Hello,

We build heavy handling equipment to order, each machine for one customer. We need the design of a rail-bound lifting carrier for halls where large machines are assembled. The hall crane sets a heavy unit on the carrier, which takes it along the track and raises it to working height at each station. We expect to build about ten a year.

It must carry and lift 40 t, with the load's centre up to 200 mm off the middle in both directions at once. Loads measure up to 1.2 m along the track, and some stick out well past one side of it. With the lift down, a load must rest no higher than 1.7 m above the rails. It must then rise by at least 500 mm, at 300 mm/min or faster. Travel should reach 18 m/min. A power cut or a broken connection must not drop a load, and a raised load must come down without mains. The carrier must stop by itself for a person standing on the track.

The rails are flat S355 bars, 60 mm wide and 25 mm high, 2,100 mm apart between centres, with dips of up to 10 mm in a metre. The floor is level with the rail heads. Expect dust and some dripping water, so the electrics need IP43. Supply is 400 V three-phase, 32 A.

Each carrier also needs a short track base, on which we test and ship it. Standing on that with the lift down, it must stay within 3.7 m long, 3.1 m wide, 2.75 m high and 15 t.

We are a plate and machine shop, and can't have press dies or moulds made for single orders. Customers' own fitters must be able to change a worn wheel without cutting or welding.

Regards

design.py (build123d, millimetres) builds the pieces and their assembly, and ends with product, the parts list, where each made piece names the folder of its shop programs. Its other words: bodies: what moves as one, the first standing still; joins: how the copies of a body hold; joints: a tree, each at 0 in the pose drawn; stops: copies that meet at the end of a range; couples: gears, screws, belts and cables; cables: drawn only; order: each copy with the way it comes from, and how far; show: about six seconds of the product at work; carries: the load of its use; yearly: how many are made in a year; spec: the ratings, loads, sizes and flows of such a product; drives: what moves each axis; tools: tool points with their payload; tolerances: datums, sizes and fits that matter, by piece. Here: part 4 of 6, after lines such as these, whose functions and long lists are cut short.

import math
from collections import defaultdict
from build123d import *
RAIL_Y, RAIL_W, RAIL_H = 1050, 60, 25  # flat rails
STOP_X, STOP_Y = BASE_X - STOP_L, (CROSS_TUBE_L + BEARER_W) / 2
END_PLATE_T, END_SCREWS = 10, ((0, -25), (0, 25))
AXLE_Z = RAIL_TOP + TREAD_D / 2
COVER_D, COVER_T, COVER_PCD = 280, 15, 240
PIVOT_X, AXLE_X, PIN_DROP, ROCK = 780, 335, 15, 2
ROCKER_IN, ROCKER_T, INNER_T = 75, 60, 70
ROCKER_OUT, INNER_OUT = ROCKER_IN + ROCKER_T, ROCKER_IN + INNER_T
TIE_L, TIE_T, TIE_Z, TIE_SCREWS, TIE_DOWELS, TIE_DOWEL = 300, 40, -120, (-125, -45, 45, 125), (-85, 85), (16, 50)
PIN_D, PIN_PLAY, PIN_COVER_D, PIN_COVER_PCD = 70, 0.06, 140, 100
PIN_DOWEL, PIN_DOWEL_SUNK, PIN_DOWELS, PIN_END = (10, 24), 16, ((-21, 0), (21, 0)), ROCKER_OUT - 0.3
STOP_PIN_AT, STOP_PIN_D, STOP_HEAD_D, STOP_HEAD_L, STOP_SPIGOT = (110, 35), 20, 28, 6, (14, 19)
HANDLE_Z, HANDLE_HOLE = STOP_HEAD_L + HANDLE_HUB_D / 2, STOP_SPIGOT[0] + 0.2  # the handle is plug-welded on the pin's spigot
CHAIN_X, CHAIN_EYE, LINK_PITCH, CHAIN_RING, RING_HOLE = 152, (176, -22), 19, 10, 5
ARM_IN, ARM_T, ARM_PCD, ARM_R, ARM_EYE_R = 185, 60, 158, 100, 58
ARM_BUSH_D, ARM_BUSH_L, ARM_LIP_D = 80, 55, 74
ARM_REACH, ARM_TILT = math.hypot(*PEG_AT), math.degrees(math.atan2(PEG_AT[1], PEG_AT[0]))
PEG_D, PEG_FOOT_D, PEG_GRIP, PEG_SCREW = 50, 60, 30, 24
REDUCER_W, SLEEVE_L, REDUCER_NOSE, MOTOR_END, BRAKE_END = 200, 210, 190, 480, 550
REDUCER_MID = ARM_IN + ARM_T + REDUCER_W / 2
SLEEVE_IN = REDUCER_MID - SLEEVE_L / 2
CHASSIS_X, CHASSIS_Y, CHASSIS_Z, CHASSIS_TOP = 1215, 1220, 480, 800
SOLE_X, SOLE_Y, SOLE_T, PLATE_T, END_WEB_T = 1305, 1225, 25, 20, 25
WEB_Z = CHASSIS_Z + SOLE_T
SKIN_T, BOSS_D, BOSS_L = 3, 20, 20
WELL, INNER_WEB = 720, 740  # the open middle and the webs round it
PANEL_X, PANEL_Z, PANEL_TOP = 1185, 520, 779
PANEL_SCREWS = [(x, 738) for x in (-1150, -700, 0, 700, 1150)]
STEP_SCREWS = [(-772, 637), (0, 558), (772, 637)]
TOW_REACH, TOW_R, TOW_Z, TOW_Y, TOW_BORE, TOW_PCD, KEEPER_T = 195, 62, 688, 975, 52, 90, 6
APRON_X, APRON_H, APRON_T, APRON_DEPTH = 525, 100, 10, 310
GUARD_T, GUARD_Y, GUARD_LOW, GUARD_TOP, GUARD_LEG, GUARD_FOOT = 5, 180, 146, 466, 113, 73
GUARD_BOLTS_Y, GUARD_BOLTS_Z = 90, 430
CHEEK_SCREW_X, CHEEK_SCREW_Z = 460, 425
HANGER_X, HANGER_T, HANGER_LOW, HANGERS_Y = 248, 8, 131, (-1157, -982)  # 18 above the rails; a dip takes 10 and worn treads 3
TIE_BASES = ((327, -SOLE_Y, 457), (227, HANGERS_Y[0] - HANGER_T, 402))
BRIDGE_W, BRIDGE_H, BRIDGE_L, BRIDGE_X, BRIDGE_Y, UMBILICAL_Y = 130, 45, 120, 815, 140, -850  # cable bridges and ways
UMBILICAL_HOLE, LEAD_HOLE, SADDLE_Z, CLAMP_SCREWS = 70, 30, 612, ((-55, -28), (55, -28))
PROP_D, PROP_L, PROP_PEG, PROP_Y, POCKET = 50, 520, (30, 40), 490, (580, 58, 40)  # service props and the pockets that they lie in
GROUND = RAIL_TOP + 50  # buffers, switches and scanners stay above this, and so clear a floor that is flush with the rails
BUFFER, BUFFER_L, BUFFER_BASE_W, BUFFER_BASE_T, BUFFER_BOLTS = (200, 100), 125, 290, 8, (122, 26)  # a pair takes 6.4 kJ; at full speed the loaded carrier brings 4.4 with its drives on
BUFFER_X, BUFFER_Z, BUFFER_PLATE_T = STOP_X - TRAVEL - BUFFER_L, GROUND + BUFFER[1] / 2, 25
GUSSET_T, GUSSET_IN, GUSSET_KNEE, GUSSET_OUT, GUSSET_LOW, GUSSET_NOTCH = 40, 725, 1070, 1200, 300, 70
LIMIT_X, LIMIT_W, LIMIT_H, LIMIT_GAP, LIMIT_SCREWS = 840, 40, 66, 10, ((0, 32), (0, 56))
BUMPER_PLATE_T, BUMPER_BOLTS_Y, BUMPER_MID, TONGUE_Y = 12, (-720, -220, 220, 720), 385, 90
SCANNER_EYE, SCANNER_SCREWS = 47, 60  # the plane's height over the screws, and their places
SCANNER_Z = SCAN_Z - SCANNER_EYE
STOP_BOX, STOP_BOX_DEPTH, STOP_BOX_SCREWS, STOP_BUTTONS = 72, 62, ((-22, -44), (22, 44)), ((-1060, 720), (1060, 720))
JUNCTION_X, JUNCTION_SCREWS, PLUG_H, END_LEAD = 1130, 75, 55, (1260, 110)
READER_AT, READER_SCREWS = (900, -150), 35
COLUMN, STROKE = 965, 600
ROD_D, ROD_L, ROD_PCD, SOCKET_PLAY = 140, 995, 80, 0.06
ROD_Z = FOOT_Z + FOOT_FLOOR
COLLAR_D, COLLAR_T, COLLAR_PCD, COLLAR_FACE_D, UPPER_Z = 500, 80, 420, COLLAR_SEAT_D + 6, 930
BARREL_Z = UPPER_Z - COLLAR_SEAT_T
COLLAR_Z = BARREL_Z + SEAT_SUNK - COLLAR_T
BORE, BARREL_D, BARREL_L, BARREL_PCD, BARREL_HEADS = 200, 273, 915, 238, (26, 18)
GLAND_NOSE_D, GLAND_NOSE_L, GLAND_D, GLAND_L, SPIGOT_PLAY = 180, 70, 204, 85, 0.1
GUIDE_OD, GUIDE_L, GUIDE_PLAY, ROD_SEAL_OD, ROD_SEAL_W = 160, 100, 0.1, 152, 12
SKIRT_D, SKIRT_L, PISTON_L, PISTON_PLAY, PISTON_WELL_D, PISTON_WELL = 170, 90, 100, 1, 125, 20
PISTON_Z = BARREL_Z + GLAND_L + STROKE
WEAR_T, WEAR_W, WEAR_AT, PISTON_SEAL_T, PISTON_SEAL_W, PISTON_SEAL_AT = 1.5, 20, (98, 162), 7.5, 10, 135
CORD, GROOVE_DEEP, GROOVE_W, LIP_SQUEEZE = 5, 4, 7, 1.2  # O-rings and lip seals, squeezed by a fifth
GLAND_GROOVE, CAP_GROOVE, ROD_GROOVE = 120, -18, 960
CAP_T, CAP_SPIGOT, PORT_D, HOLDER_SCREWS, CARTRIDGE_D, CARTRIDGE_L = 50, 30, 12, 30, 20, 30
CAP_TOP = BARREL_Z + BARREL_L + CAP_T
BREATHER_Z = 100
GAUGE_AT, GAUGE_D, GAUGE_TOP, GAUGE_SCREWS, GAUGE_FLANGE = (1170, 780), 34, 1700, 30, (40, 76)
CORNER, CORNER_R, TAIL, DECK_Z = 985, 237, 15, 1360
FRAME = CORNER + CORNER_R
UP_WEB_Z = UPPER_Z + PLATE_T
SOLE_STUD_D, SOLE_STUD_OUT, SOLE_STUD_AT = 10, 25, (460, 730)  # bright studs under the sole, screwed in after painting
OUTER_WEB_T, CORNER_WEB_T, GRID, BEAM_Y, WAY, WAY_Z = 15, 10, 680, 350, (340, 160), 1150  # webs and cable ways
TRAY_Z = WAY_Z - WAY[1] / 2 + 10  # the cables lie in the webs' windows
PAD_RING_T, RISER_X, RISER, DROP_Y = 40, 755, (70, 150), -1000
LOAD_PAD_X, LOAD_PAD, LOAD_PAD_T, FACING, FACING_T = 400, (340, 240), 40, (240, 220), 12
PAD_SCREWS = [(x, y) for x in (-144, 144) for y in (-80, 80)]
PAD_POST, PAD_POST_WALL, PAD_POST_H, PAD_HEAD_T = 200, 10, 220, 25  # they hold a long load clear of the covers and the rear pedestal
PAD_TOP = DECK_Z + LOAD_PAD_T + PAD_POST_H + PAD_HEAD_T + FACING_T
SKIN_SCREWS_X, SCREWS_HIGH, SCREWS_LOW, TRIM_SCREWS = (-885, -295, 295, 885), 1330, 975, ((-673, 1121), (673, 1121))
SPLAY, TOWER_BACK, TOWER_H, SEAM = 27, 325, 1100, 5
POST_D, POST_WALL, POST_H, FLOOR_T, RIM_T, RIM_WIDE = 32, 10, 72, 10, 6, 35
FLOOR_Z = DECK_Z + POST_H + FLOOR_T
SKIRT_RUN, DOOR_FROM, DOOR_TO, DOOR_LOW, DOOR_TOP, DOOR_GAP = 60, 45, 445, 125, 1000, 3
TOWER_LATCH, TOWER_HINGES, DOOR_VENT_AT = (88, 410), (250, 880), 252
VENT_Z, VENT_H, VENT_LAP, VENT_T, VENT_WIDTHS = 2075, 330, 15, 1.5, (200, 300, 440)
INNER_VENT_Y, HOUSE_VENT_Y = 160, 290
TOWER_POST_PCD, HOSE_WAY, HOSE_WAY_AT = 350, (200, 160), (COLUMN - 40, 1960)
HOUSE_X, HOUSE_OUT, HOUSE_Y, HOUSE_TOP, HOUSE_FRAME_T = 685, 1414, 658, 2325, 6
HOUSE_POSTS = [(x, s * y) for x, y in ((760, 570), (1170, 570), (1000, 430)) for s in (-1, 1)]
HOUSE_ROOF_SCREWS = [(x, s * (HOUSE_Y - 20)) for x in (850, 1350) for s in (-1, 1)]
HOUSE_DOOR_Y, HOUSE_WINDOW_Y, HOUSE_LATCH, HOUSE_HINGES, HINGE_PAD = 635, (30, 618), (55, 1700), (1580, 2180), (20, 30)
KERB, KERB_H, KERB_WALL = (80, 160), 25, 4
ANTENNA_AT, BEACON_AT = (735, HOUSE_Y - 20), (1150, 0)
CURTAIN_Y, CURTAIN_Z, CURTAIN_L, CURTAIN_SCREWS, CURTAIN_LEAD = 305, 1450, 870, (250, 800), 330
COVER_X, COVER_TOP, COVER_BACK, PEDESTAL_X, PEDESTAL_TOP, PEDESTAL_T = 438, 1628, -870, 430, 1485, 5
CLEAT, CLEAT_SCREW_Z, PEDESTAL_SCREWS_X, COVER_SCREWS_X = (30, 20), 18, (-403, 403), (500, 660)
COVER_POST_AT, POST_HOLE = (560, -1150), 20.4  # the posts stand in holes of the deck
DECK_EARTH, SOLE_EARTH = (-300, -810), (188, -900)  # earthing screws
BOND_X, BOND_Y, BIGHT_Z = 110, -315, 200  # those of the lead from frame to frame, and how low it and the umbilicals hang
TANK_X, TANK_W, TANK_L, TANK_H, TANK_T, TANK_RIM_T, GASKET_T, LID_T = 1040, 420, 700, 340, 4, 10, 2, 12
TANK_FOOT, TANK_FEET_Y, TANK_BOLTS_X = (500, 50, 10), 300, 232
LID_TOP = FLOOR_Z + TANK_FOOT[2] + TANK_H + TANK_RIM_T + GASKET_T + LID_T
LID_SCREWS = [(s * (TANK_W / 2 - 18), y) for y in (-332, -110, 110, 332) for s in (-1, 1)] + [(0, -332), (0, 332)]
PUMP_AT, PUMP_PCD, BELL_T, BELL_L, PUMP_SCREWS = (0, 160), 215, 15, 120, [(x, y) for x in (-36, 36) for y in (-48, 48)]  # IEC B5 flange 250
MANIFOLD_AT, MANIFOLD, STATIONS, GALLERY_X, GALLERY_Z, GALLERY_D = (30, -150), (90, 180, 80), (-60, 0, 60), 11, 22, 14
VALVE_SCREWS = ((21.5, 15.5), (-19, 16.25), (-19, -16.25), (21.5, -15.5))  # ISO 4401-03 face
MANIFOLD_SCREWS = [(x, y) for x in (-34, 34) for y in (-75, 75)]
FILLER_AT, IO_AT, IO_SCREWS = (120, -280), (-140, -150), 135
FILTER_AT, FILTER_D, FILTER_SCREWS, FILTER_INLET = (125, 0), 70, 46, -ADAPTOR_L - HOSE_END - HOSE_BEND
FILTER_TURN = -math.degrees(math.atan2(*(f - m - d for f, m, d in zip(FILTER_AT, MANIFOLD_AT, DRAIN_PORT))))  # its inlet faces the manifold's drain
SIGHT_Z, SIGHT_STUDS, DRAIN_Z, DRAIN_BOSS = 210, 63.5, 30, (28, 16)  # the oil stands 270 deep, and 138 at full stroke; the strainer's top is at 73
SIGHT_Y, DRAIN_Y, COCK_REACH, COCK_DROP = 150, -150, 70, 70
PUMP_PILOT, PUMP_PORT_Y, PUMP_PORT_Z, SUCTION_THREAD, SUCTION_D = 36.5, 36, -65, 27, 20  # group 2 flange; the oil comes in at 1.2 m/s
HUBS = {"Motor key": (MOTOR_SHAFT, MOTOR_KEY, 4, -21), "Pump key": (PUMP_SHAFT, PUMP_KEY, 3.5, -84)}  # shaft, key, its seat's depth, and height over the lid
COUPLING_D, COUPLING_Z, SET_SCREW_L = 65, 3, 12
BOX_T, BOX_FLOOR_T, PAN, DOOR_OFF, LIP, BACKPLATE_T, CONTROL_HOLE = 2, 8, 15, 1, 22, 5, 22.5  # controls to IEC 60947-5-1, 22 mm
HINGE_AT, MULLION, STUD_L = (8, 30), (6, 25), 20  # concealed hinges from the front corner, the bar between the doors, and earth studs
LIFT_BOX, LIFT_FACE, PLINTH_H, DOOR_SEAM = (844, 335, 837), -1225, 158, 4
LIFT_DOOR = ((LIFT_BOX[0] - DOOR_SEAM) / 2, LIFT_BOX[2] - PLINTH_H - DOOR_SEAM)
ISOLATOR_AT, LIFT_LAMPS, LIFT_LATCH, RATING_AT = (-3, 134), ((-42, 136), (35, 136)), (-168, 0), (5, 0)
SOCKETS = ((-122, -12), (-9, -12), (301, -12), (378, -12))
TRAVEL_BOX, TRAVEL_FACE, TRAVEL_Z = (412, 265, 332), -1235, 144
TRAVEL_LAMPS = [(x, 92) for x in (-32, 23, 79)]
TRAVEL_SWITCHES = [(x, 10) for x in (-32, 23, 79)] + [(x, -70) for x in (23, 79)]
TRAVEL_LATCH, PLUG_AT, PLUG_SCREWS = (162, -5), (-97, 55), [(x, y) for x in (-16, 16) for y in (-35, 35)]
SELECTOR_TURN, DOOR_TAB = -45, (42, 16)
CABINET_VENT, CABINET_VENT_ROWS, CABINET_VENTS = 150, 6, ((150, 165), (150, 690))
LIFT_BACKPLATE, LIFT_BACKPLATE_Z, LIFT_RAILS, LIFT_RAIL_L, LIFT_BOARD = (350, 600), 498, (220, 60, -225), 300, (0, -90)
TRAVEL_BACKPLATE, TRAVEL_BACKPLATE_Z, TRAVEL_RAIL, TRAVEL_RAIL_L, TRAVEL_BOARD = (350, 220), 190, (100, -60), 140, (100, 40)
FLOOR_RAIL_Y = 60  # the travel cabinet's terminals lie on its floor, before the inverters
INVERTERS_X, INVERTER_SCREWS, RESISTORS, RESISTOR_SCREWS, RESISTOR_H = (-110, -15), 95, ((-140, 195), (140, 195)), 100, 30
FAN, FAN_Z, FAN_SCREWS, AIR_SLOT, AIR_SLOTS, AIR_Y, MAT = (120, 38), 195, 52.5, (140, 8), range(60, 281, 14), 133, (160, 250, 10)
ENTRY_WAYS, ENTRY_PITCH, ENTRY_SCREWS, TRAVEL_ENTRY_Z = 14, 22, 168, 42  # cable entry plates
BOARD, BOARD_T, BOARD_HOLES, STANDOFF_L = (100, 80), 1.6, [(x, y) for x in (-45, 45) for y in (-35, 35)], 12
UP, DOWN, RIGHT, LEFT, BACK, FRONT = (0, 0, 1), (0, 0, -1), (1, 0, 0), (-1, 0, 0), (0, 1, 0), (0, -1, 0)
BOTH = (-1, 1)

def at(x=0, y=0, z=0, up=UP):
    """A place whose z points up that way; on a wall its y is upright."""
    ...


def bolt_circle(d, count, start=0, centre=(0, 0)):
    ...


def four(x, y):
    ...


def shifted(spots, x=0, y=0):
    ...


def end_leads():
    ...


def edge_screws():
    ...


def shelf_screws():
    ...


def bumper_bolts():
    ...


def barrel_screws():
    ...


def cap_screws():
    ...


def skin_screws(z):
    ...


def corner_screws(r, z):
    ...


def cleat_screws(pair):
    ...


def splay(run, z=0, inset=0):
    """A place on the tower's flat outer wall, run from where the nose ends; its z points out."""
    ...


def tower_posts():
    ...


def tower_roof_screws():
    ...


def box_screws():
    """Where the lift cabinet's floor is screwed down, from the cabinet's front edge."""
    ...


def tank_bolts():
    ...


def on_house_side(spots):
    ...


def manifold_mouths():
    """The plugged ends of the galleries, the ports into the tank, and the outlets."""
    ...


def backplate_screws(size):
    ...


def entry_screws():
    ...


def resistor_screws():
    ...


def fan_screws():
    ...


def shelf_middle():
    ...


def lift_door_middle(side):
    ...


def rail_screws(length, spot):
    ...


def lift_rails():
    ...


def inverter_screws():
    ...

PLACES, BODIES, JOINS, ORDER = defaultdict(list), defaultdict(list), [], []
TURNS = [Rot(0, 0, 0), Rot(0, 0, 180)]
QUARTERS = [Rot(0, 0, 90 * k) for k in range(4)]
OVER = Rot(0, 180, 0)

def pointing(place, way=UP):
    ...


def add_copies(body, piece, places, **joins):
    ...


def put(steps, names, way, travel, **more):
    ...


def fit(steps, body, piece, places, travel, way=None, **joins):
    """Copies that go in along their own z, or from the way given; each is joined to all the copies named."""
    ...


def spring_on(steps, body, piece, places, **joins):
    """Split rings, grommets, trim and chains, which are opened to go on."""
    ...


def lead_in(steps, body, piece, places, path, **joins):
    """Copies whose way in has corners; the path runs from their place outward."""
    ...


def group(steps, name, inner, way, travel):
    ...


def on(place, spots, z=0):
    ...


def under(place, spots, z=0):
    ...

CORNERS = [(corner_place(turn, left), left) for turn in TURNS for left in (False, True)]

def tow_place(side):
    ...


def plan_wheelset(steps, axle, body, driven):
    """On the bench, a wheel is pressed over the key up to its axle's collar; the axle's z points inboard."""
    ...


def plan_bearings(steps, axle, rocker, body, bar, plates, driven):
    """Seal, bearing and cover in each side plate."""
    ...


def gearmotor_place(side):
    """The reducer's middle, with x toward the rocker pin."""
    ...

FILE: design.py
def plan_gearmotor(steps, axle, side, rocker, wheel_body, rotor_body):
    place, unit, inboard = gearmotor_place(side), [], pointing(axle)
    shaft = place * at(up=RIGHT)
    motor = add_copies(rocker, "Travel motor", [place * Pos(REDUCER_NOSE, 0, 0) * Rot(0, 90, 0)])
    output = add_copies(wheel_body, "Reducer output", [axle * Pos(0, 0, REDUCER_MID)])
    rotor = add_copies(rotor_body, "Travel rotor", [shaft])
    rest = [add_copies(rocker, piece, [place * Pos(x, 0, 0) * Rot(0, 90, 0)])[0] for piece, x in (("Travel brake", MOTOR_END), ("Travel encoder", BRAKE_END))]
    put(unit, add_copies(rocker, "Reducer case", [place]) + motor + output + rotor + rest, UP, 100)
    face = side * REDUCER_W / 2
    seat = place * Rot(0, 0, ARM_TILT) * at(0, 0, face, (0, 0, side))
    arm = fit(unit, rocker, "Torque arm", [seat], 60)
    fit(unit, rocker, "Arm bolt", [place * at(x, y, face + side * ARM_T, (0, 0, side)) for x, y in bolt_circle(ARM_PCD, 6)], 100)
    fit(unit, rocker, "Arm bush", [seat * Pos(ARM_REACH, 0, ARM_T - ARM_BUSH_L)], 80, press=arm)
    group(steps, rotor_body + " gearmotor", unit, inboard, 320)
    fit(steps, wheel_body, "Reducer end plate", [axle * Pos(0, 0, SLEEVE_IN + SLEEVE_L)], 50)
    fit(steps, wheel_body, "Reducer bolt", [axle * Pos(0, 0, SLEEVE_IN + SLEEVE_L + END_PLATE_T)], 80)
    return motor[0], output[0], rotor[0]


def plan_bogie(steps, k, bogie):
    """A rocker with its two wheels, pinned under the chassis. On the left ones the inner wheel is driven."""
    rocker, inner, side = f"rocker {k + 1}", [], BOTH[k % 2]
    hand, inward = -side * round(pointing(bogie, BACK)[1]), (0, -side, 0)
    outer, inboard = at(*bogie.position, (0, side, 0)) * Pos(0, 0, ROCKER_OUT), at(*bogie.position, inward) * Pos(0, 0, INNER_OUT)
    plates = fit(inner, rocker, "Rocker plate" if hand > 0 else "Rocker plate mirrored", [outer * Pos(0, 0, -ROCKER_T)], 100)
    tie = fit(inner, rocker, "Rocker tie", [at(*bogie.position) * TURNS[side > 0] * at(z=TIE_Z)], 100, inward, weld=plates)
    fit(inner, rocker, "Tie dowel", on(inboard, [(x, TIE_Z) for x in TIE_DOWELS], -INNER_T - TIE_DOWEL[1] / 2), 60, press=tie)
    wheels, bars, drive = [], [], None
    for s in BOTH:
        driven, body = k < 2 and s > 0, f"wheel {2 * k + len(wheels) + 1}"
        axle = at(*(bogie * Pos(s * AXLE_X, 0, 0)).position, inward)
        wheel, bar = plan_wheelset(inner, axle, body, driven)
        wheels.append((body, wheel, axle))
        bars.append((bar, driven))
    plates += fit(inner, rocker, "Rocker inner plate", [inboard * Pos(0, 0, -INNER_T)], 400)
    fit(inner, rocker, "Tie screw", on(inboard, [(x, TIE_Z) for x in TIE_SCREWS]), 420)
    for (body, _, axle), (bar, driven) in zip(wheels, bars):
        plan_bearings(inner, axle, rocker, body, bar, plates, driven)
    pin_bolts = bolt_circle(PIN_COVER_PCD, 4, 45, (0, -PIN_DROP))
    fit(inner, rocker, "Pin cover", on(inboard, [(0, -PIN_DROP)]), 60)
    fit(inner, rocker, "Cover bolt", on(inboard, pin_bolts, COVER_T), 60)
    if k < 2:
        peg = [(-hand * STOP_PIN_AT[0], STOP_PIN_AT[1])]
        fit(inner, rocker, "Torque peg", on(inboard, peg), 80)
        fit(inner, rocker, "Peg screw", on(inboard, peg, PEG_GRIP), 150)
        drive = plan_gearmotor(inner, axle, side, rocker, body, f"rotor {k + 1}")
    group(steps, rocker, inner, DOWN, 500)
    pivot = fit(steps, rocker, "Pivot pin", on(outer, [(0, -PIN_DROP)], -ROCKER_OUT), 340)
    fit(steps, rocker, "Pin dowel", on(outer, shifted(PIN_DOWELS, y=-PIN_DROP), PIN_END - ROCKER_OUT - PIN_DOWEL_SUNK), 80, press=pivot)
    fit(steps, rocker, "Pin cover", on(outer, [(0, -PIN_DROP)]), 60)
    fit(steps, rocker, "Cover bolt", on(outer, pin_bolts, COVER_T), 80)
    spot, stop = outer * Pos(hand * STOP_PIN_AT[0], STOP_PIN_AT[1]), []
    pin = fit(stop, rocker, "Stop pin", [spot], 50)
    handle = fit(stop, rocker, "Stop handle", [spot * at(z=HANDLE_Z, up=(hand, 0, 0))], 40, pointing(spot), weld=pin)
    group(steps, rocker + " stop pin", stop, pointing(spot), 160)
    chain = outer * Pos(hand * CHAIN_X, STOP_PIN_AT[1], HANDLE_Z)
    spring_on(steps, rocker, "Chain" if hand > 0 else "Chain mirrored", [chain], linked=handle)
    end = bogie * Pos(-APRON_X - GUARD_T, 0, GUARD_LOW - AXLE_Z) * Rot(0, 0, -90)
    fit(steps, "chassis", "Corner guard", [end], 200, pointing(bogie, LEFT))
    fit(steps, "chassis", "Guard bolt", [end * at(s * GUARD_BOLTS_Y, 0, GUARD_BOLTS_Z - GUARD_LOW, FRONT) for s in BOTH], 250)
    fit(steps, "chassis", "Skin screw", [at((bogie * Pos(-CHEEK_SCREW_X, 0)).position.X, side * (RAIL_Y + GUARD_Y), CHEEK_SCREW_Z, (0, side, 0))], 50)
    return wheels, drive


def plan_cylinder(steps, name, column):
    """An inverted single-acting ram; the weight of the upper frame lowers it. The collar floats 1.5 on its bolts, which are tightened with the rod in its foot."""
    height = lambda z: [column * Pos(0, 0, z)]
    ram, head, lid, whole = [], [], [], []
    bar = fit(ram, "chassis", "Piston rod", height(ROD_Z), 100)
    fit(ram, "chassis", "Rod O-ring", height(ROD_Z + ROD_GROOVE + GROOVE_W / 2), 60, press=bar)  # each O-ring is stretched into its groove
    fit(ram, "chassis", "Piston", height(PISTON_Z), 150)
    fit(ram, "chassis", "Piston screw", on(column, bolt_circle(ROD_PCD, 4), PISTON_Z + SKIRT_L + PISTON_L - PISTON_WELL), 120)
    fit(ram, "chassis", "Piston seal", height(PISTON_Z + PISTON_SEAL_AT), 80)
    spring_on(ram, "chassis", "Wear ring", [height(PISTON_Z + z)[0] for z in WEAR_AT])
    gland_z = BARREL_Z - GLAND_NOSE_L
    gland = fit(head, "upper", "Gland", height(gland_z), 100)
    fit(head, "upper", "Rod seal", height(BARREL_Z + GLAND_L - GUIDE_L - ROD_SEAL_W), 130)
    fit(head, "upper", "Guide bush", height(BARREL_Z + GLAND_L - GUIDE_L), 120, press=gland)
    fit(head, "upper", "Wiper", height(gland_z), 30, DOWN, press=gland)
    fit(head, "upper", "Gland O-ring", height(gland_z + GLAND_GROOVE + GROOVE_W / 2), 60, press=gland)
    fit(whole, "upper", "Barrel", height(BARREL_Z), 100)
    fit(whole, "upper", "Breather plug", [column * at(BARREL_D / 2, 0, BARREL_Z + BREATHER_Z, RIGHT)], 40)
    group(whole, name + " ram", ram, UP, 1150)
    group(whole, name + " gland", head, DOWN, 300)
    fit(whole, "upper", "Collar", height(COLLAR_Z), 250, DOWN)
    fit(whole, "upper", "Barrel screw", under(column, barrel_screws(), COLLAR_Z + BARREL_HEADS[1]), 250)
    cap = fit(lid, "upper", "Cylinder cap", height(CAP_TOP - CAP_T), 50)
    fit(lid, "upper", "Cap O-ring", height(CAP_TOP - CAP_T + CAP_GROOVE + GROOVE_W / 2), 40, DOWN, press=cap)
    group(whole, name + " cap", lid, UP, 60)
    fit(whole, "upper", "Cap screw", on(column, cap_screws(), CAP_TOP), 100)
    fit(whole, "upper", "Lowering valve", height(CAP_TOP - 2), 50)
    fit(whole, "upper", "Holding valve", height(CAP_TOP), 50)
    fit(whole, "upper", "Holding valve screw", on(column, four(HOLDER_SCREWS, HOLDER_SCREWS), CAP_TOP + 70), 160)
    fit(whole, "upper", "Pressure transducer", [column * at(-40, 0, CAP_TOP + 40, LEFT)], 120)
    group(steps, name, whole, DOWN, 1150)
    bolts = bolt_circle(COLLAR_PCD, 8)
    fit(steps, "upper", "Collar washer", under(column, bolts, COLLAR_Z), 130)
    fit(steps, "upper", "Collar bolt", under(column, bolts, COLLAR_Z - 4), 280)


def cleat_places():
    """For the pedestals, then for the side covers."""
    pedestal = [at(0, LIFT_FACE + PEDESTAL_T, DECK_Z, FRONT), at(0, COVER_BACK - PEDESTAL_T, DECK_Z, BACK)]
    cover = [at(s * sum(COVER_SCREWS_X) / 2, COVER_BACK - SKIN_T, DECK_Z, BACK) for s in BOTH]
    return [[turn * place for turn in TURNS for place in some] for some in (pedestal, cover)]


NOSE = at(CORNER, -CORNER, DECK_Z)


def plan_frame(steps):
    """The welded upper frame with its four cylinders."""
    part = lambda piece, places, **joins: fit(steps, "upper", piece, places, 450, UP, **joins)
    sole = part("Frame sole", [at(z=UPPER_Z)])
    part("Collar ring", on(at(z=UP_WEB_Z), four(COLUMN, COLUMN)), weld=sole)
    fit(steps, "upper", "Collar seat", under(at(z=UPPER_Z), four(COLUMN, COLUMN)), 100, weld=sole)
    long = part("Frame long web", [turn * at(0, -GRID, UP_WEB_Z, FRONT) for turn in TURNS], weld=sole)
    across = part("Frame beam", [turn * at(GRID, 0, UP_WEB_Z, RIGHT) for turn in TURNS], weld=sole + long)
    beams = part("Frame beam", [turn * at(0, PLATE_T / 2 - BEAM_Y, UP_WEB_Z, FRONT) for turn in TURNS], weld=sole + across)
    for turn, web in zip(TURNS, long):
        part("Frame stub web", [turn * at(s * GRID, -(FRAME - OUTER_WEB_T + GRID + PLATE_T) / 2, UP_WEB_Z, (s, 0, 0)) for s in BOTH], weld=sole + [web])
    outer = part("Frame outer web", [turn * at(0, OUTER_WEB_T - FRAME, UP_WEB_Z, FRONT) for turn in QUARTERS], weld=sole)
    corners = [part("Corner web", [turn * at(CORNER, -CORNER, UP_WEB_Z)], weld=sole + [outer[k], outer[k - 3]])[0] for k, turn in enumerate(QUARTERS)]
    deck = part("Frame deck", [at(z=DECK_Z - PLATE_T)], weld=outer + corners + beams)
    for piece, places in zip(("Pedestal cleat", "Cover cleat"), cleat_places()):
        part(piece, places, weld=deck)
    part("Cover post", [here(at(*COVER_POST_AT, DECK_Z - PLATE_T)) for here, _ in CORNERS], weld=deck)
    fit(steps, "upper", "Sole stud", under(at(z=UPPER_Z), four(*SOLE_STUD_AT)), 60)
    for k, (x, y) in enumerate(four(COLUMN, COLUMN)):
        plan_cylinder(steps, f"cylinder {k + 1}", at(x, y) * TURNS[y > 0])


def plan_cladding(steps):
    for k, turn in enumerate(QUARTERS):
        wall = turn * at(0, -FRAME, 0, FRONT)
        fit(steps, "upper", "End skin" if k % 2 else "Side skin", on(wall, [(0, UP_WEB_Z)]), 60)
        fit(steps, "upper", "Fender" if k % 2 else "Side trim", on(wall, [(0, UP_WEB_Z)], SKIN_T), 60)
        screws = on(wall, skin_screws(SCREWS_HIGH), SKIN_T) + on(wall, skin_screws(SCREWS_LOW) + ([] if k % 2 else list(TRIM_SCREWS)), 2 * SKIN_T)
        fit(steps, "upper", "Skin screw", screws, 100)
        corner, out = turn * at(CORNER, -CORNER), pointing(turn * Rot(0, 0, 45), FRONT)
        for piece in ("Corner skin", "Corner trim"):
            fit(steps, "upper", piece, [corner * Pos(0, 0, UP_WEB_Z)], 250, out)
        fit(steps, "upper", "Skin screw", [corner * screw for screw in corner_screws(CORNER_R + 2 * SKIN_T, SCREWS_LOW) + corner_screws(CORNER_R + SKIN_T, SCREWS_HIGH)], 60)
    for turn in TURNS:
        wall = turn * at(0, SKIN_T - CHASSIS_Y, 0, FRONT)
        fit(steps, "chassis", "Side plating", on(wall, [(0, PANEL_Z)]), 60)
        fit(steps, "chassis", "Stepped plating", on(wall, [(0, PANEL_Z)], SKIN_T), 60)
        fit(steps, "chassis", "Skin screw", on(wall, PANEL_SCREWS, SKIN_T) + on(wall, STEP_SCREWS + edge_screws(), 2 * SKIN_T), 60)


def plan_tower(steps, name, here, left):
    inner, thin = [], -SKIN_T / 2
    part = lambda piece, place, even, travel, way, **joins: fit(inner, "upper", piece, [here(NOSE * place, even)], travel, way, **joins)
    middle = splay((DOOR_FROM + DOOR_TO) / 2, (DOOR_LOW + DOOR_TOP) / 2)
    out, rear = pointing(here(NOSE * middle)), pointing(here(at(up=BACK)))
    inward = tuple(-v for v in out)
    shell = part("Tower shell mirrored" if left else "Tower shell", Location(), "x", 100, UP)
    part("Tower door stop", middle * Pos(0, 0, -SKIN_T - BOX_T), "x", 60, inward, weld=shell)
    wall = at(SKIN_T - CORNER_R, INNER_VENT_Y, VENT_Z - DECK_Z, LEFT)
    part("Narrow vent", wall, "x", 60, pointing(here(wall), DOWN), weld=shell)  # spot welds
    leaf = []
    door = fit(leaf, "upper", "Tower door", [here(NOSE * middle * Pos(0, 0, thin), "z")], 50)
    fit(leaf, "upper", "Door vent", [here(NOSE * splay(DOOR_VENT_AT, VENT_Z - DECK_Z, SKIN_T))], 50, inward, weld=door)
    group(inner, name + " door", leaf, out, 100)
    for z in TOWER_HINGES:
        hinge = [here(NOSE * Rot(0, 0, -SPLAY) * Pos(CORNER_R + 5, DOOR_TO - DOOR_GAP / 2, z))]
        put(inner, add_copies("upper", "Hinge pin half", hinge, weld=shell) + add_copies("upper", "Hinge eye half", hinge, weld=door), out, 60)
    floor = part("Tower floor", at(z=POST_H + FLOOR_T / 2), "z", 150, DOWN, weld=shell)
    fit(inner, "upper", "Floor post", [here(place) for place in on(NOSE, tower_posts())], 100, DOWN, weld=floor)
    rim = part("Tower rim", at(z=TOWER_H - SKIN_T - RIM_T / 2), "z", 50, UP, weld=shell)
    part("Tower back", at(0, TOWER_BACK + thin, 0, FRONT), "z", 50, rear, weld=shell + floor + rim)
    part("Tower latch", splay(*TOWER_LATCH), "x", 50, out)
    part("Tower latch cam", splay(*TOWER_LATCH, SKIN_T) * Rot(0, 0, 180), "y", 40, inward)
    curtain = at(-CORNER_R, CURTAIN_Y, CURTAIN_Z - DECK_Z, LEFT)
    part("Light curtain", curtain, "x", 50, None)
    fit(inner, "upper", "Through screw", [here(NOSE * place) for place in on(curtain, [(0, z) for z in CURTAIN_SCREWS], 6)], 60)
    nuts = [here(NOSE * place) for place in under(curtain, [(0, z) for z in CURTAIN_SCREWS], -SKIN_T)]
    lead_in(inner, "upper", "Small nut", nuts, [[70 * v for v in pointing(nuts[0])], [-60 * v for v in rear], [0, 0, TOWER_H]])
    group(steps, name, inner, UP, 1200)
    fit(steps, "upper", "Floor bolt", [here(place) for place in on(NOSE, tower_posts(), POST_H + FLOOR_T)], 1100)
    gauge, bar = (here(at(GAUGE_AT[0], -GAUGE_AT[1], z)) for z in (DECK_Z, CHASSIS_TOP))
    put(steps, add_copies("upper", "Stroke gauge", [gauge]) + add_copies("chassis", "Gauge rod", [bar]), UP, 1700)
    fit(steps, "upper", "Skin screw", on(gauge, [(0, s * GAUGE_SCREWS) for s in BOTH], 6), 1150)
    fit(steps, "upper", "Tower roof", [here(NOSE * Pos(0, 0, TOWER_H + thin), "z")], 50, UP)
    fit(steps, "upper", "Roof screw", [here(place) for place in on(NOSE, tower_roof_screws(), TOWER_H)], 50)


def plan_power_unit(steps, name, turn):
    tank, lid, top = [], [], turn * at(TANK_X, 0, LID_TOP)
    bottom = turn * at(TANK_X, 0, FLOOR_Z + TANK_FOOT[2])
    part = lambda piece, places, travel, way=None, **joins: fit(lid, "upper", piece, places, travel, way, **joins)
    trough = fit(tank, "upper", "Tank body", [bottom], 100)
    ends = fit(tank, "upper", "Tank end", [bottom * at(0, s * (TANK_L / 2 - TANK_T), 0, (0, s, 0)) for s in BOTH], 50, weld=trough)
    fit(tank, "upper", "Tank rim", [bottom * Pos(0, 0, TANK_H)], 50, weld=trough + ends)
    fit(tank, "upper", "Tank foot", on(bottom, [(0, s * TANK_FEET_Y) for s in BOTH], -TANK_FOOT[2]), 50, DOWN, weld=trough)
    wall = bottom * at(TANK_W / 2, up=RIGHT)
    fit(tank, "upper", "Drain boss", on(wall, [(DRAIN_Y, DRAIN_Z)]), 40, weld=trough)
    fit(tank, "upper", "Drain cock", on(wall, [(DRAIN_Y, DRAIN_Z)], DRAIN_BOSS[1]), 40)
    fit(tank, "upper", "Sight gauge", on(wall, [(SIGHT_Y, SIGHT_Z)]), 40)
    lead_in(tank, "upper", "Gauge nut", under(wall, [(SIGHT_Y, SIGHT_Z + s * SIGHT_STUDS) for s in BOTH], -TANK_T), [[80 * v for v in pointing(wall, DOWN)], [0, 0, TANK_H]])
    fit(tank, "upper", "Tank gasket", [bottom * Pos(0, 0, TANK_H + TANK_RIM_T)], 50)
    part("Tank lid", [top], 50)
    block_at, pump_at, valves = top * Pos(*MANIFOLD_AT), top * Pos(*PUMP_AT), []
    height, (galleries, (feed, drain), outlets) = MANIFOLD[2], manifold_mouths()
    fit(valves, "upper", "Manifold", [block_at], 50)
    fit(valves, "upper", "Port plug", [block_at * mouth for mouth in galleries], 40)
    fit(valves, "upper", "Hose adaptor", [block_at * mouth for mouth in (*outlets, drain)], 40)
    fit(valves, "upper", "Check valve", [block_at * feed], 40)
    fit(valves, "upper", "Proportional valve", on(block_at, [(0, y) for y in STATIONS[::2]], height), 50)
    fit(valves, "upper", "Relief valve", on(block_at, [(0, STATIONS[1])], height), 120)
    fit(valves, "upper", "Valve screw", on(block_at, [(x, y + v) for y in STATIONS for x, v in VALVE_SCREWS], height + 42), 130)
    group(lid, name + " valves", valves, UP, 60)
    part("Lid screw", under(block_at, MANIFOLD_SCREWS, -LID_T), 50)
    can = top * Pos(*FILTER_AT) * Rot(0, 0, FILTER_TURN)
    part("Return filter", [can], 320)
    part("Filter screw", on(can, [(0, s * FILTER_SCREWS) for s in BOTH], 10), 220)
    part("Hose adaptor", [can * at(0, -FILTER_D / 2, FILTER_INLET, FRONT)], 250)
    pumping = []
    rotor = add_copies(name, "Pump rotor", [pump_at * Pos(0, 0, BELL_T)])
    put(pumping, add_copies("upper", "Pump motor", [pump_at * Pos(0, 0, BELL_T)]) + rotor, UP, 50)
    keys, screws = zip(*[([pump_at * at(0, d / 2 - sunk, z, BACK)], [pump_at * at(d / 2 + SET_SCREW_L, 0, z, RIGHT)]) for d, _, sunk, z in HUBS.values()])
    fit(pumping, name, "Motor key", keys[0], 140)
    fit(pumping, name, "Pump coupling", [pump_at * Pos(0, 0, COUPLING_Z)], 80, DOWN)
    fit(pumping, name, "Set screw", screws[0], 140)
    part("Bell housing", [pump_at], 220)
    group(lid, name + " motor", pumping, UP, 320)
    part("Motor screw", on(pump_at, bolt_circle(PUMP_PCD, 4, 45), 2 * BELL_T), 380)
    flange, pump = [pump_at * Pos(0, 0, -BELL_L)], []
    put(pump, add_copies("upper", "Gear pump", flange) + add_copies(name, "Pump shaft", flange), UP, 50)
    fit(pump, name, "Pump key", keys[1], 70)
    group(lid, name + " keyed", pump, DOWN, 260)
    fit(lid, name, "Set screw", screws[1], 230)
    part("Pump screw", under(pump_at, PUMP_SCREWS, -BELL_L - 15), 220)
    part("Hose adaptor", [pump_at * at(0, -PUMP_PORT_Y, PUMP_PORT_Z - BELL_L, FRONT)], 40)
    part("Suction strainer", [pump_at * at(0, PUMP_PORT_Y, PUMP_PORT_Z - BELL_L, BACK)], 40)
    part("Filler cap", on(top, [FILLER_AT]), 220)
    part("IO box", on(top, [IO_AT]), 380)
    part("Small screw", on(top, shifted([(0, s * IO_SCREWS) for s in BOTH], *IO_AT), 6), 380)
    group(tank, name + " lid", lid, UP, 380)
    fit(tank, "upper", "Lid screw", on(top, LID_SCREWS), 400)
    group(steps, name + " unit", tank, UP, 950)
    fit(steps, "upper", "Tank bolt", on(turn * at(z=FLOOR_Z + TANK_FOOT[2]), tank_bolts()), 950)

def plan_house_door(steps, name, face, side, frame):
    """A leaf that lies on the house's frame, hinged at its outer edge and latched to the mullion."""
    here = lambda y, z, out=0: on(face, on_house_side([(side * y, z)]), out)[0]
    leaf, out, inward = [], pointing(face), pointing(face, DOWN)
    door = fit(leaf, "upper", "House door", [face * Pos(0, 0, SKIN_T / 2) * Rot(0, 90 - 90 * side, 0)], 50)
    fit(leaf, "upper", "Wide vent", [here(HOUSE_VENT_Y, VENT_Z)], 50, inward, weld=door)
    group(steps, name, leaf, out, 100)
    for z in HOUSE_HINGES:
        axis = HOUSE_DOOR_Y + DOOR_GAP / 2
        pad = fit(steps, "upper", "Hinge pad", [here(axis + HINGE_PAD[0] / 2, z)], 50, weld=frame)
        hinge = [here(axis, z, SKIN_T + 5) * at(up=BACK) * Rot(0, 0, 90 * side)]
        put(steps, add_copies("upper", "Hinge pin half", hinge, weld=pad) + add_copies("upper", "Hinge eye half", hinge, weld=door), out, 60)
    fit(steps, "upper", "Tower latch", [here(*HOUSE_LATCH, SKIN_T)], 50)
    fit(steps, "upper", "House latch cam", [here(*HOUSE_LATCH) * TURNS[side > 0]], 40, inward)


def plan_house(steps, name, turn):
    inner, home, out = [], turn * at(HOUSE_X, 0, DECK_Z), pointing(turn, RIGHT)
    top = turn * at(z=HOUSE_TOP)
    side = turn * at(HOUSE_OUT - HOUSE_FRAME_T, 0, (HOUSE_TOP + DECK_Z + POST_H) / 2, RIGHT)
    shell = fit(inner, "upper", "House shell", [home], 100)
    fit(inner, "upper", "Wide vent", [turn * at(HOUSE_X + SKIN_T, s * HOUSE_VENT_Y, VENT_Z, LEFT) for s in BOTH], 750, out, weld=shell)
    floor = fit(inner, "upper", "House floor", [home * Pos(0, 0, POST_H)], 100, DOWN, weld=shell)
    fit(inner, "upper", "Riser kerb", [turn * at(RISER_X, 0, FLOOR_Z + KERB_H / 2)], 900, weld=floor)
    fit(inner, "upper", "Floor post", on(turn * at(z=DECK_Z), HOUSE_POSTS), 100, DOWN, weld=floor)
    rim = fit(inner, "upper", "House rim", [home * Pos(0, 0, HOUSE_TOP - DECK_Z - SKIN_T - RIM_T)], 50, weld=shell)
    frame = fit(inner, "upper", "House frame", [side], 50, weld=shell + floor + rim)
    for s in BOTH:
        plan_house_door(inner, f"{name} door {(s + 3) // 2}", side * Pos(0, 0, HOUSE_FRAME_T), s, frame)
    group(steps, name, inner, UP, 1150)
    fit(steps, "upper", "Floor bolt", on(turn * at(z=FLOOR_Z), HOUSE_POSTS), 1100)
    spring_on(steps, "upper", "Edge trim", [turn * at(HOSE_WAY_AT[0], s * HOUSE_Y, HOSE_WAY_AT[1], (0, s, 0)) for s in BOTH])
    plan_power_unit(steps, name.replace("house", "pump"), turn)
    roof = []
    fit(roof, "upper", "House roof", [home * Pos(0, 0, HOUSE_TOP - DECK_Z - SKIN_T)], 50)
    fit(roof, "upper", "Beacon", on(top, [BEACON_AT]), 50)
    fit(roof, "upper", "Ring nut", on(top, [BEACON_AT], -SKIN_T), 50, DOWN)
    group(steps, name + " roof", roof, UP, 200)
    fit(steps, "upper", "Roof screw", on(top, HOUSE_ROOF_SCREWS), 200)
    fit(steps, "upper", "Antenna", on(top, [ANTENNA_AT]), 200)


# Width, height, depth and terminals a side of what sits on the rails.
DEVICES = {"Main breaker": (54, 86, 78, 3), "Control breaker": (54, 86, 78, 3), "Phase monitor": (22, 90, 100, 3), "Power supply": (64, 124, 125, 4), "Motor protector": (45, 96, 97, 3),
           "Pump contactor": (45, 78, 92, 3), "Power terminals": (168, 60, 50, 14), "Controller": (130, 100, 80, 12), "Safety relay": (45, 100, 115, 8), "Bus node": (54, 100, 75, 9),
           "Radio receiver": (70, 90, 65, 3), "Bus switch": (54, 110, 90, 5), "Control terminals": (168, 56, 46, 28), "Travel terminals": (240, 56, 46, 40),
           "Backup module": (40, 130, 125, 4), "Backup battery": (85, 190, 110, 2)}
POWER_ROWS = ([("Main breaker", -95), ("Control breaker", -35), ("Phase monitor", 15), ("Power supply", 80)],
              [("Motor protector", -95), ("Pump contactor", -40), ("Motor protector", 40), ("Pump contactor", 95)], [("Power terminals", 0)])
CONTROL_ROWS = ([("Controller", -55), ("Safety relay", 70)], [("Bus switch", -105), ("Radio receiver", -38), ("Backup module", 22), ("Backup battery", 90)], [("Control terminals", 0)])
TRAVEL_ROW = [("Bus node", -23), ("Safety relay", 27)]
LIFT_HOME, TRAVEL_HOME = at(0, LIFT_FACE + PAN + DOOR_OFF, PEDESTAL_TOP), at(0, TRAVEL_FACE + PAN + DOOR_OFF, TRAVEL_Z)
LIFT_PLATES = [LIFT_HOME * at(lift_door_middle(s)[0], LIFT_BOX[1] - BOX_T - BOSS_L - BACKPLATE_T, LIFT_BACKPLATE_Z, FRONT) for s in BOTH]
TRAVEL_PLATE = TRAVEL_HOME * at(0, TRAVEL_BOX[1] - BOX_T - BOSS_L - BACKPLATE_T, TRAVEL_BACKPLATE_Z, FRONT)
LIFT_DOORS = [at(lift_door_middle(s)[0], LIFT_FACE, PEDESTAL_TOP + lift_door_middle(s)[1], FRONT) for s in BOTH]
TRAVEL_DOOR = at(0, TRAVEL_FACE, TRAVEL_Z + TRAVEL_BOX[2] / 2, FRONT)
SOCKET_PANEL = at(0, LIFT_FACE, PEDESTAL_TOP + PLINTH_H / 2, FRONT)
LIFT_ENTRY, TRAVEL_ENTRY = at(0, DROP_Y, PEDESTAL_TOP, DOWN), TRAVEL_HOME * at(0, TRAVEL_BOX[1], TRAVEL_ENTRY_Z, BACK)
# Earth studs, in the pairs that a lead joins: door and floor, cabinet and frame, then frame and chassis. The lift cabinet's main stud lies below its first terminal, the travel cabinet's beside its last.
LIFT_STRAPS = [(door * at(s * 120, -200, -BOX_T, DOWN), LIFT_HOME * Pos(lift_door_middle(s)[0] + s * 120, 70, BOX_FLOOR_T)) for s, door in zip(BOTH, LIFT_DOORS)]
TRAVEL_STRAP = (TRAVEL_DOOR * at(-150, -118, -BOX_T, DOWN), TRAVEL_HOME * Pos(-150, 110, BOX_FLOOR_T))
LIFT_BOND = (LIFT_HOME * at(DECK_EARTH[0], LIFT_BOX[1], 60, BACK), at(*DECK_EARTH, DECK_Z))
TRAVEL_BOND = (TRAVEL_HOME * at(SOLE_EARTH[0], TRAVEL_BOX[1], 260, BACK), at(*SOLE_EARTH, CHASSIS_Z, DOWN))
FRAME_BOND = (at(BOND_X, BOND_Y, UPPER_Z, DOWN), at(BOND_X, -INNER_WEB, SADDLE_Z, BACK))
LIFT_EARTH, TRAVEL_EARTH = LIFT_HOME * Pos(-290, 170, BOX_FLOOR_T), TRAVEL_HOME * Pos(175, 41, BOX_FLOOR_T)


def plan_box(steps, body, kind, home, size, plates, plate_size, hinges, studs, bond, mullion=None, vents=()):
    """The welded body of a cabinet, with the bosses for its backplates, its hinge posts and its earth studs."""
    shell = fit(steps, body, kind, [home], 100)
    louvred = fit(steps, body, "Cabinet vent", [home * at(size[0] / 2 - BOX_T, y, z, RIGHT) for y, z in vents], 60, LEFT, weld=shell)
    fit(steps, body, "Weld boss", [p for plate in plates for p in on(plate, backplate_screws(plate_size), -BACKPLATE_T - BOSS_L)], size[1], weld=shell)
    floor = fit(steps, body, kind + " floor", [home], 50, DOWN, weld=shell)
    fit(steps, body, "Hinge post", hinges, 60, FRONT, weld=shell)
    fit(steps, body, "Earth stud", studs, size[2], weld=floor)
    fit(steps, body, "Earth stud", [bond], 40, weld=shell)
    roof = fit(steps, body, kind + " roof", [home * Pos(0, 0, size[2] - BOX_T)], 50, weld=shell)
    front = []
    frame = fit(front, body, kind + " frame", [home * at(0, BOX_T, 0, FRONT)], 50, weld=shell + floor + roof)
    fit(front, body, "Mullion", [mullion] if mullion else [], 50, BACK, weld=frame)
    group(steps, kind + " front", front, FRONT, 60)
    return shell, frame, louvred


def plan_backplate(steps, body, piece, place, size, rail, length, rows, board):
    """A backplate with its rails, switchgear and driver board."""
    inner = []
    plate = fit(inner, body, piece, [place], 50)
    fit(inner, body, "Standoff", on(place, shifted(BOARD_HOLES, *board), -BACKPLATE_T), 40, BACK, press=plate)
    fit(inner, body, "Driver board", on(place, [board], STANDOFF_L - BACKPLATE_T), 40)
    fit(inner, body, "Board screw", on(place, shifted(BOARD_HOLES, *board), STANDOFF_L - BACKPLATE_T + BOARD_T), 40)
    for spot, row in rows:
        bar = fit(inner, body, rail, on(place, [spot]), 140)
        fit(inner, body, "Rail screw", on(place, rail_screws(length, spot), 1), 140)
        for device, x in row:
            fit(inner, body, device, on(place, shifted([spot], x)), 140, snap=bar)
    if body == "chassis":
        fit(inner, body, "Inverter", on(place, [(x, 0) for x in INVERTERS_X]), 80)
        fit(inner, body, "Small screw", on(place, inverter_screws(), 4), 180)
    group(steps, plate[0] + " wired", inner, FRONT, 400)
    fit(steps, body, "Roof screw", on(place, backplate_screws(size)), 400)


def hinge_places(home, size, side, low, high):
    """Their x points into the cabinet."""
    return [home * Pos(side * (size[0] / 2 - HINGE_AT[0]), HINGE_AT[1], z) * TURNS[side > 0] for z in (low + 85, high - 85)]


def plan_door(body, piece, seal, face, hinges, stud, controls, legends, catch=(), tab=()):
    """A door with its hinge arms, earth stud, seal and controls."""
    steps = []
    door = fit(steps, body, piece, [face], 50)
    fit(steps, body, "Hinge arm", [hinge * Rot(0 if pointing(hinge, RIGHT) == RIGHT else 180, 0, 0) for hinge in hinges], 50, BACK, weld=door)
    fit(steps, body, "Earth stud", [stud], 50, weld=door)
    fit(steps, body, "Inside catch", on(face, catch, -BOX_T), 50, BACK, weld=door)
    fit(steps, body, "Door tab", on(face, tab), 60, weld=door)
    fit(steps, body, seal, [face * Pos(0, 0, -BOX_T)], 50, BACK, glue=door)
    for front, behind, spots in controls:
        fit(steps, body, front, [place * Rot(0, 0, SELECTOR_TURN * (front in ("Selector switch", "Mode switch"))) for place in on(face, spots)], 60)
        fit(steps, body, behind, on(face, spots, -BOX_T), 80, BACK)
    fit(steps, body, "Legend plate", on(face, legends), 40, glue=door)
    return steps, door


def hang(steps, name, inner, side):
    """The door's arms are led round the frame's lip and let down on their pins."""
    steps += [{"group": name, "steps": inner}, {"put": ["@" + name], "path": [[0, 0, 20], [0, -22, 0], [-side * LIP, 0, 0], [0, -150, 0]]}]


def plan_lift_cabinet(steps):
    inner = []
    hinges = [hinge_places(LIFT_HOME, LIFT_BOX, s, LIFT_BOX[2] - LIFT_DOOR[1], LIFT_BOX[2]) for s in BOTH]
    studs = [LIFT_EARTH] + [floor for _, floor in LIFT_STRAPS]
    _, frame, vents = plan_box(inner, "upper", "Lift cabinet", LIFT_HOME, LIFT_BOX, LIFT_PLATES, LIFT_BACKPLATE, hinges[0] + hinges[1], studs, LIFT_BOND[0], LIFT_HOME * Pos(0, BOX_T, PLINTH_H), CABINET_VENTS)
    panel = fit(inner, "upper", "Socket panel", [SOCKET_PANEL], 50, weld=frame)  # its corner reliefs are welded shut
    for vent, wall, (_, z) in zip(vents, PLACES["Cabinet vent"], CABINET_VENTS):
        through_door = [[-60, 0, 0], [0, 0, lift_door_middle(1)[1] - z], [0, -LIFT_BOX[1], 0]]
        lead_in(inner, "upper", "Filter mat", [wall * Pos(0, 0, -VENT_T) * OVER], through_door, glue=[vent])
    for kind, spots in (("Power", SOCKETS[:2]), ("Control", SOCKETS[2:])):
        fit(inner, "upper", kind + " socket", on(SOCKET_PANEL, spots), 60)
        lead_in(inner, "upper", kind + " socket nut", on(SOCKET_PANEL, spots, -BOX_T), [[0, 80, 0], [-80, 0, 300], [0, -200, 0]])
    fit(inner, "upper", "Legend plate", on(SOCKET_PANEL, shifted(SOCKETS, y=66)), 60, glue=panel)
    fit(inner, "upper", "Entry plate", [LIFT_ENTRY], 40)
    fit(inner, "upper", "Small screw", on(LIFT_ENTRY, entry_screws(), 6), 40)
    for plate, rows in zip(LIFT_PLATES, (POWER_ROWS, CONTROL_ROWS)):
        plan_backplate(inner, "upper", "Lift backplate", plate, LIFT_BACKPLATE, "Long DIN rail", LIFT_RAIL_L, zip(lift_rails(), rows), LIFT_BOARD)
    left, _ = plan_door("upper", "Isolator door", "Lift door seal", LIFT_DOORS[0], hinges[0], LIFT_STRAPS[0][0], [], shifted([(0, 72), (0, 128)], *ISOLATOR_AT), [(-LIFT_LATCH[0], LIFT_LATCH[1])])
    knob = LIFT_DOORS[0] * Pos(*ISOLATOR_AT)
    put(left, add_copies("upper", "Isolator plate", [knob]) + add_copies("upper", "Isolator handle", [knob * Pos(0, 0, 10)]), FRONT, 60)
    fit(left, "upper", "Isolator switch", [knob * Pos(0, 0, -BOX_T)], 60, BACK)
    hang(inner, "isolator door", left, -1)
    controls = [("White lamp", "Ring nut", LIFT_LAMPS[:1]), ("Red lamp", "Ring nut", LIFT_LAMPS[1:])]
    right, door = plan_door("upper", "Lamp door", "Lift door seal", LIFT_DOORS[1], hinges[1], LIFT_STRAPS[1][0], controls, shifted(LIFT_LAMPS, y=24))
    fit(right, "upper", "Rating plate", on(LIFT_DOORS[1], [RATING_AT]), 40, glue=door)
    fit(right, "upper", "Cabinet latch", on(LIFT_DOORS[1], [LIFT_LATCH]), 50)
    fit(right, "upper", "Cabinet latch cam", [LIFT_DOORS[1] * Pos(*LIFT_LATCH, -BOX_T) * Rot(0, 0, 180)], 80, BACK)
    hang(inner, "lamp door", right, 1)
    fit(inner, "upper", "Front pedestal", [at(0, (COVER_BACK + LIFT_FACE) / 2, PEDESTAL_TOP)], 50, DOWN)
    fit(inner, "upper", "Cabinet bolt", under(LIFT_HOME, box_screws(), -PEDESTAL_T), 160)
    group(steps, "lift cabinet", inner, UP, 1150)


def plan_travel_cabinet(steps):
    inner, back = [], TRAVEL_HOME * at(0, TRAVEL_BOX[1], 0, BACK)
    hinges, entry = hinge_places(TRAVEL_HOME, TRAVEL_BOX, -1, 0, TRAVEL_BOX[2]), shifted(entry_screws(), y=TRAVEL_ENTRY_Z)
    shell, _, _ = plan_box(inner, "chassis", "Travel cabinet", TRAVEL_HOME, TRAVEL_BOX, [TRAVEL_PLATE], TRAVEL_BACKPLATE, hinges, [TRAVEL_EARTH, TRAVEL_STRAP[1]], TRAVEL_BOND[0])
    fit(inner, "chassis", "Entry plate", [TRAVEL_ENTRY], 40)
    fit(inner, "chassis", "Brake resistor", [place * Rot(0, 0, 90) for place in on(back, RESISTORS)], 40)
    fit(inner, "chassis", "Cabinet fan", on(back, [(0, FAN_Z)]), 40)
    fit(inner, "chassis", "Through screw", on(back, entry, 6), 60)
    fit(inner, "chassis", "Small screw", on(back, resistor_screws(), 4), 60)
    fit(inner, "chassis", "Fan screw", on(back, fan_screws(), FAN[1]), 60)
    fit(inner, "chassis", "Small nut", under(back, entry + resistor_screws() + fan_screws(), -BOX_T), 320)
    for s in BOTH:
        wall = TRAVEL_HOME * at(s * (TRAVEL_BOX[0] / 2 - BOX_T), AIR_Y, (AIR_SLOTS[0] + AIR_SLOTS[-1]) / 2, (-s, 0, 0))
        fit(inner, "chassis", "Filter mat", [wall], 150, glue=shell)  # on hook-and-loop tape, and changed through the door
    plan_backplate(inner, "chassis", "Travel backplate", TRAVEL_PLATE, TRAVEL_BACKPLATE, "Short DIN rail", TRAVEL_RAIL_L, [(TRAVEL_RAIL, TRAVEL_ROW)], TRAVEL_BOARD)
    floor, through_door = TRAVEL_HOME * Pos(0, FLOOR_RAIL_Y, BOX_FLOOR_T), [[0, 0, 120], [0, -150, 0]]
    rail = lead_in(inner, "chassis", "Long DIN rail", [floor], through_door)
    lead_in(inner, "chassis", "Rail screw", on(floor, rail_screws(LIFT_RAIL_L, (0, 0)), 1), through_door)
    lead_in(inner, "chassis", "Travel terminals", [floor], through_door, snap=rail)
    controls = [("Red lamp", "Ring nut", TRAVEL_LAMPS[:1]), ("Green lamp", "Ring nut", TRAVEL_LAMPS[1:]), ("Push button", "Ring nut", TRAVEL_SWITCHES[:1]),
                ("Selector switch", "Ring nut", TRAVEL_SWITCHES[1:2]), ("Mode switch", "Ring nut", TRAVEL_SWITCHES[2:3]), ("Lever switch", "Ring nut", TRAVEL_SWITCHES[3:]),
                ("Small latch", "Cabinet latch cam", [TRAVEL_LATCH])]
    leaf, _ = plan_door("chassis", "Travel door", "Travel door seal", TRAVEL_DOOR, hinges, TRAVEL_STRAP[0], controls, shifted(TRAVEL_LAMPS + TRAVEL_SWITCHES[:4], y=32),
                        tab=[(0, (TRAVEL_BOX[2] - DOOR_TAB[1]) / 2)])
    fit(leaf, "chassis", "Plug housing", on(TRAVEL_DOOR, [PLUG_AT]), 60)
    fit(leaf, "chassis", "Plug screw", on(TRAVEL_DOOR, shifted(PLUG_SCREWS, *PLUG_AT), 4), 60)
    fit(leaf, "chassis", "Plug nut", under(TRAVEL_DOOR, shifted(PLUG_SCREWS, *PLUG_AT), -BOX_T), 60)
    hang(inner, "travel door", leaf, -1)
    group(steps, "travel cabinet", inner, FRONT, 400)
    fit(steps, "chassis", "Shelf bolt", under(at(0, shelf_middle(), TRAVEL_Z - HANGER_T), shelf_screws()), 100)


def plan_fittings(steps):
    """Load pads, the code reader, earthing screws, cable fittings and towing eyes."""
    for x, y in four(LOAD_PAD_X, BEAM_Y):
        stand, foot = [], at(x, y, DECK_Z + LOAD_PAD_T)
        pad = fit(stand, "upper", "Load pad", [at(x, y, DECK_Z)], 50)
        post = fit(stand, "upper", "Pad post", [foot * Pos(0, 0, PAD_POST_H / 2)], 50, weld=pad)
        head = fit(stand, "upper", "Pad head", [foot * Pos(0, 0, PAD_POST_H)], 50, weld=post)
        fit(stand, "upper", "Pad facing", [at(x, y, PAD_TOP - FACING_T)], 50, glue=head)
        group(steps, pad[0] + " welded", stand, UP, 700)
        fit(steps, "upper", "Pad screw", on(foot, PAD_SCREWS), 750)
    reader = at(*READER_AT, CHASSIS_Z, DOWN)
    fit(steps, "chassis", "Code reader", [reader], 400)
    fit(steps, "chassis", "Skin screw", on(reader, [(0, s * READER_SCREWS) for s in BOTH], 6), 400)
    fit(steps, "chassis", "Earth screw", [TRAVEL_BOND[1]], 400)
    fit(steps, "upper", "Earth screw", [LIFT_BOND[1], FRAME_BOND[0]], 700)
    lead_in(steps, "chassis", "Earth screw", [FRAME_BOND[1]], [[0, 150, 0], [0, 0, -UPPER_Z]])
    spring_on(steps, "chassis", "Small grommet", on(at(z=CHASSIS_Z), end_leads()))
    spring_on(steps, "chassis", "Large grommet", [at(0, UMBILICAL_Y, CHASSIS_Z)])
    for body, web in (("upper", at(0, PLATE_T / 2 - BEAM_Y, TRAY_Z, BACK)), ("chassis", at(0, -INNER_WEB, SADDLE_Z, BACK))):
        for piece, places in (("Umbilical clamp", [web]), ("Skin screw", on(web, CLAMP_SCREWS, 6))):
            lead_in(steps, body, piece, places, [[0, 150, 0], [0, 0, -UPPER_Z]])
    for place, steel in zip(TIE_BASES, ("Apron-2", "Cabinet hanger-1")):
        fit(steps, "chassis", "Tie base", [at(*place, FRONT)], 100, glue=[steel])
    for side in BOTH:
        face = tow_place(side) * Pos(0, 0, END_WEB_T) if side > 0 else tow_place(side) * OVER
        fit(steps, "chassis", "Tow bush", [face], 60)
        fit(steps, "chassis", "Tow keeper", [face], 60)
        fit(steps, "chassis", "Keeper bolt", on(face, bolt_circle(TOW_PCD, 6, 30), 4 + KEEPER_T), 60)


def plan_guards(steps, turn):
    """Buffers, slow and limit switches, bumper, scanner, stop buttons and props of one end; all stay at one height when the frame rises."""
    part = lambda piece, places, travel, way=None, **joins: fit(steps, "chassis", piece, places, travel, way, **joins)
    for s in BOTH:
        base = turn * at(BUFFER_X, s * STOP_Y, BUFFER_Z, RIGHT)
        part("Buffer", [base], 250, DOWN)
        part("Buffer bolt", on(base, four(*BUFFER_BOLTS), BUFFER_BASE_T), 200)
        switch = turn * at(LIMIT_X, s * (STOP_Y - GUSSET_T / 2), GROUND, (0, -s, 0))
        part("Limit switch", [switch], 100)
        part("Switch screw", on(switch, LIMIT_SCREWS, LIMIT_W), 100)
        part("Service prop", [turn * at(CHASSIS_X + (POCKET[1] - SKIN_T) / 2, s * PROP_Y - (PROP_L - PROP_PEG[1]) / 2, WEB_Z + PROP_D / 2, BACK)], 300, UP, rests=["Chassis sole-1"])
    box = turn * at(JUNCTION_X, 0, CHASSIS_Z, DOWN)
    part("Junction box", [box], 400)
    part("Through screw", on(box, [(0, s * JUNCTION_SCREWS) for s in BOTH], 6), 400)
    scanner, bumper = turn * at(SOLE_X, 0, SCANNER_Z, RIGHT), turn * at(SOLE_X, 0, BUMPER_MID, RIGHT)
    part("Laser scanner", [scanner], 300)
    part("Skin screw", on(scanner, [(s * SCANNER_SCREWS, 0) for s in BOTH], 6), 300)
    part("Bumper", [bumper], 300)
    part("Bumper bolt", under(bumper, bumper_bolts(), -BUMPER_PLATE_T), 60)
    for wall in on(turn * at(CHASSIS_X, up=RIGHT), STOP_BUTTONS):
        part("Stop box", [wall], 300)
        part("Skin screw", on(wall, STOP_BOX_SCREWS, 4), 300)
        part("Stop button", [wall * Pos(0, 0, STOP_BOX_DEPTH)], 300)


def plan_covers(steps):
    for here, left in CORNERS:
        inner, place = [], at(COVER_X, -FRAME - 2 * SKIN_T, DECK_Z)
        cover = fit(inner, "upper", "Side cover mirrored" if left else "Side cover", [here(place)], 50)
        fit(inner, "upper", "Side cover lid", [here(place * Pos(0, 0, COVER_TOP - DECK_Z - SKIN_T / 2), "z")], 50, UP, weld=cover)
        group(steps, cover[0] + " welded", inner, UP, 1150)
        fit(steps, "upper", "Roof screw", [here(at(*COVER_POST_AT, COVER_TOP))], 900)
    plan_lift_cabinet(steps)
    fit(steps, "upper", "Rear pedestal", [TURNS[1] * at(0, (COVER_BACK + LIFT_FACE) / 2, PEDESTAL_TOP)], 1150)
    for places, pair, t in zip(cleat_places(), (PEDESTAL_SCREWS_X, COVER_SCREWS_X), (PEDESTAL_T, SKIN_T)):
        for place in places:
            fit(steps, "upper", "Skin screw", on(place, cleat_screws(pair), t), 50)
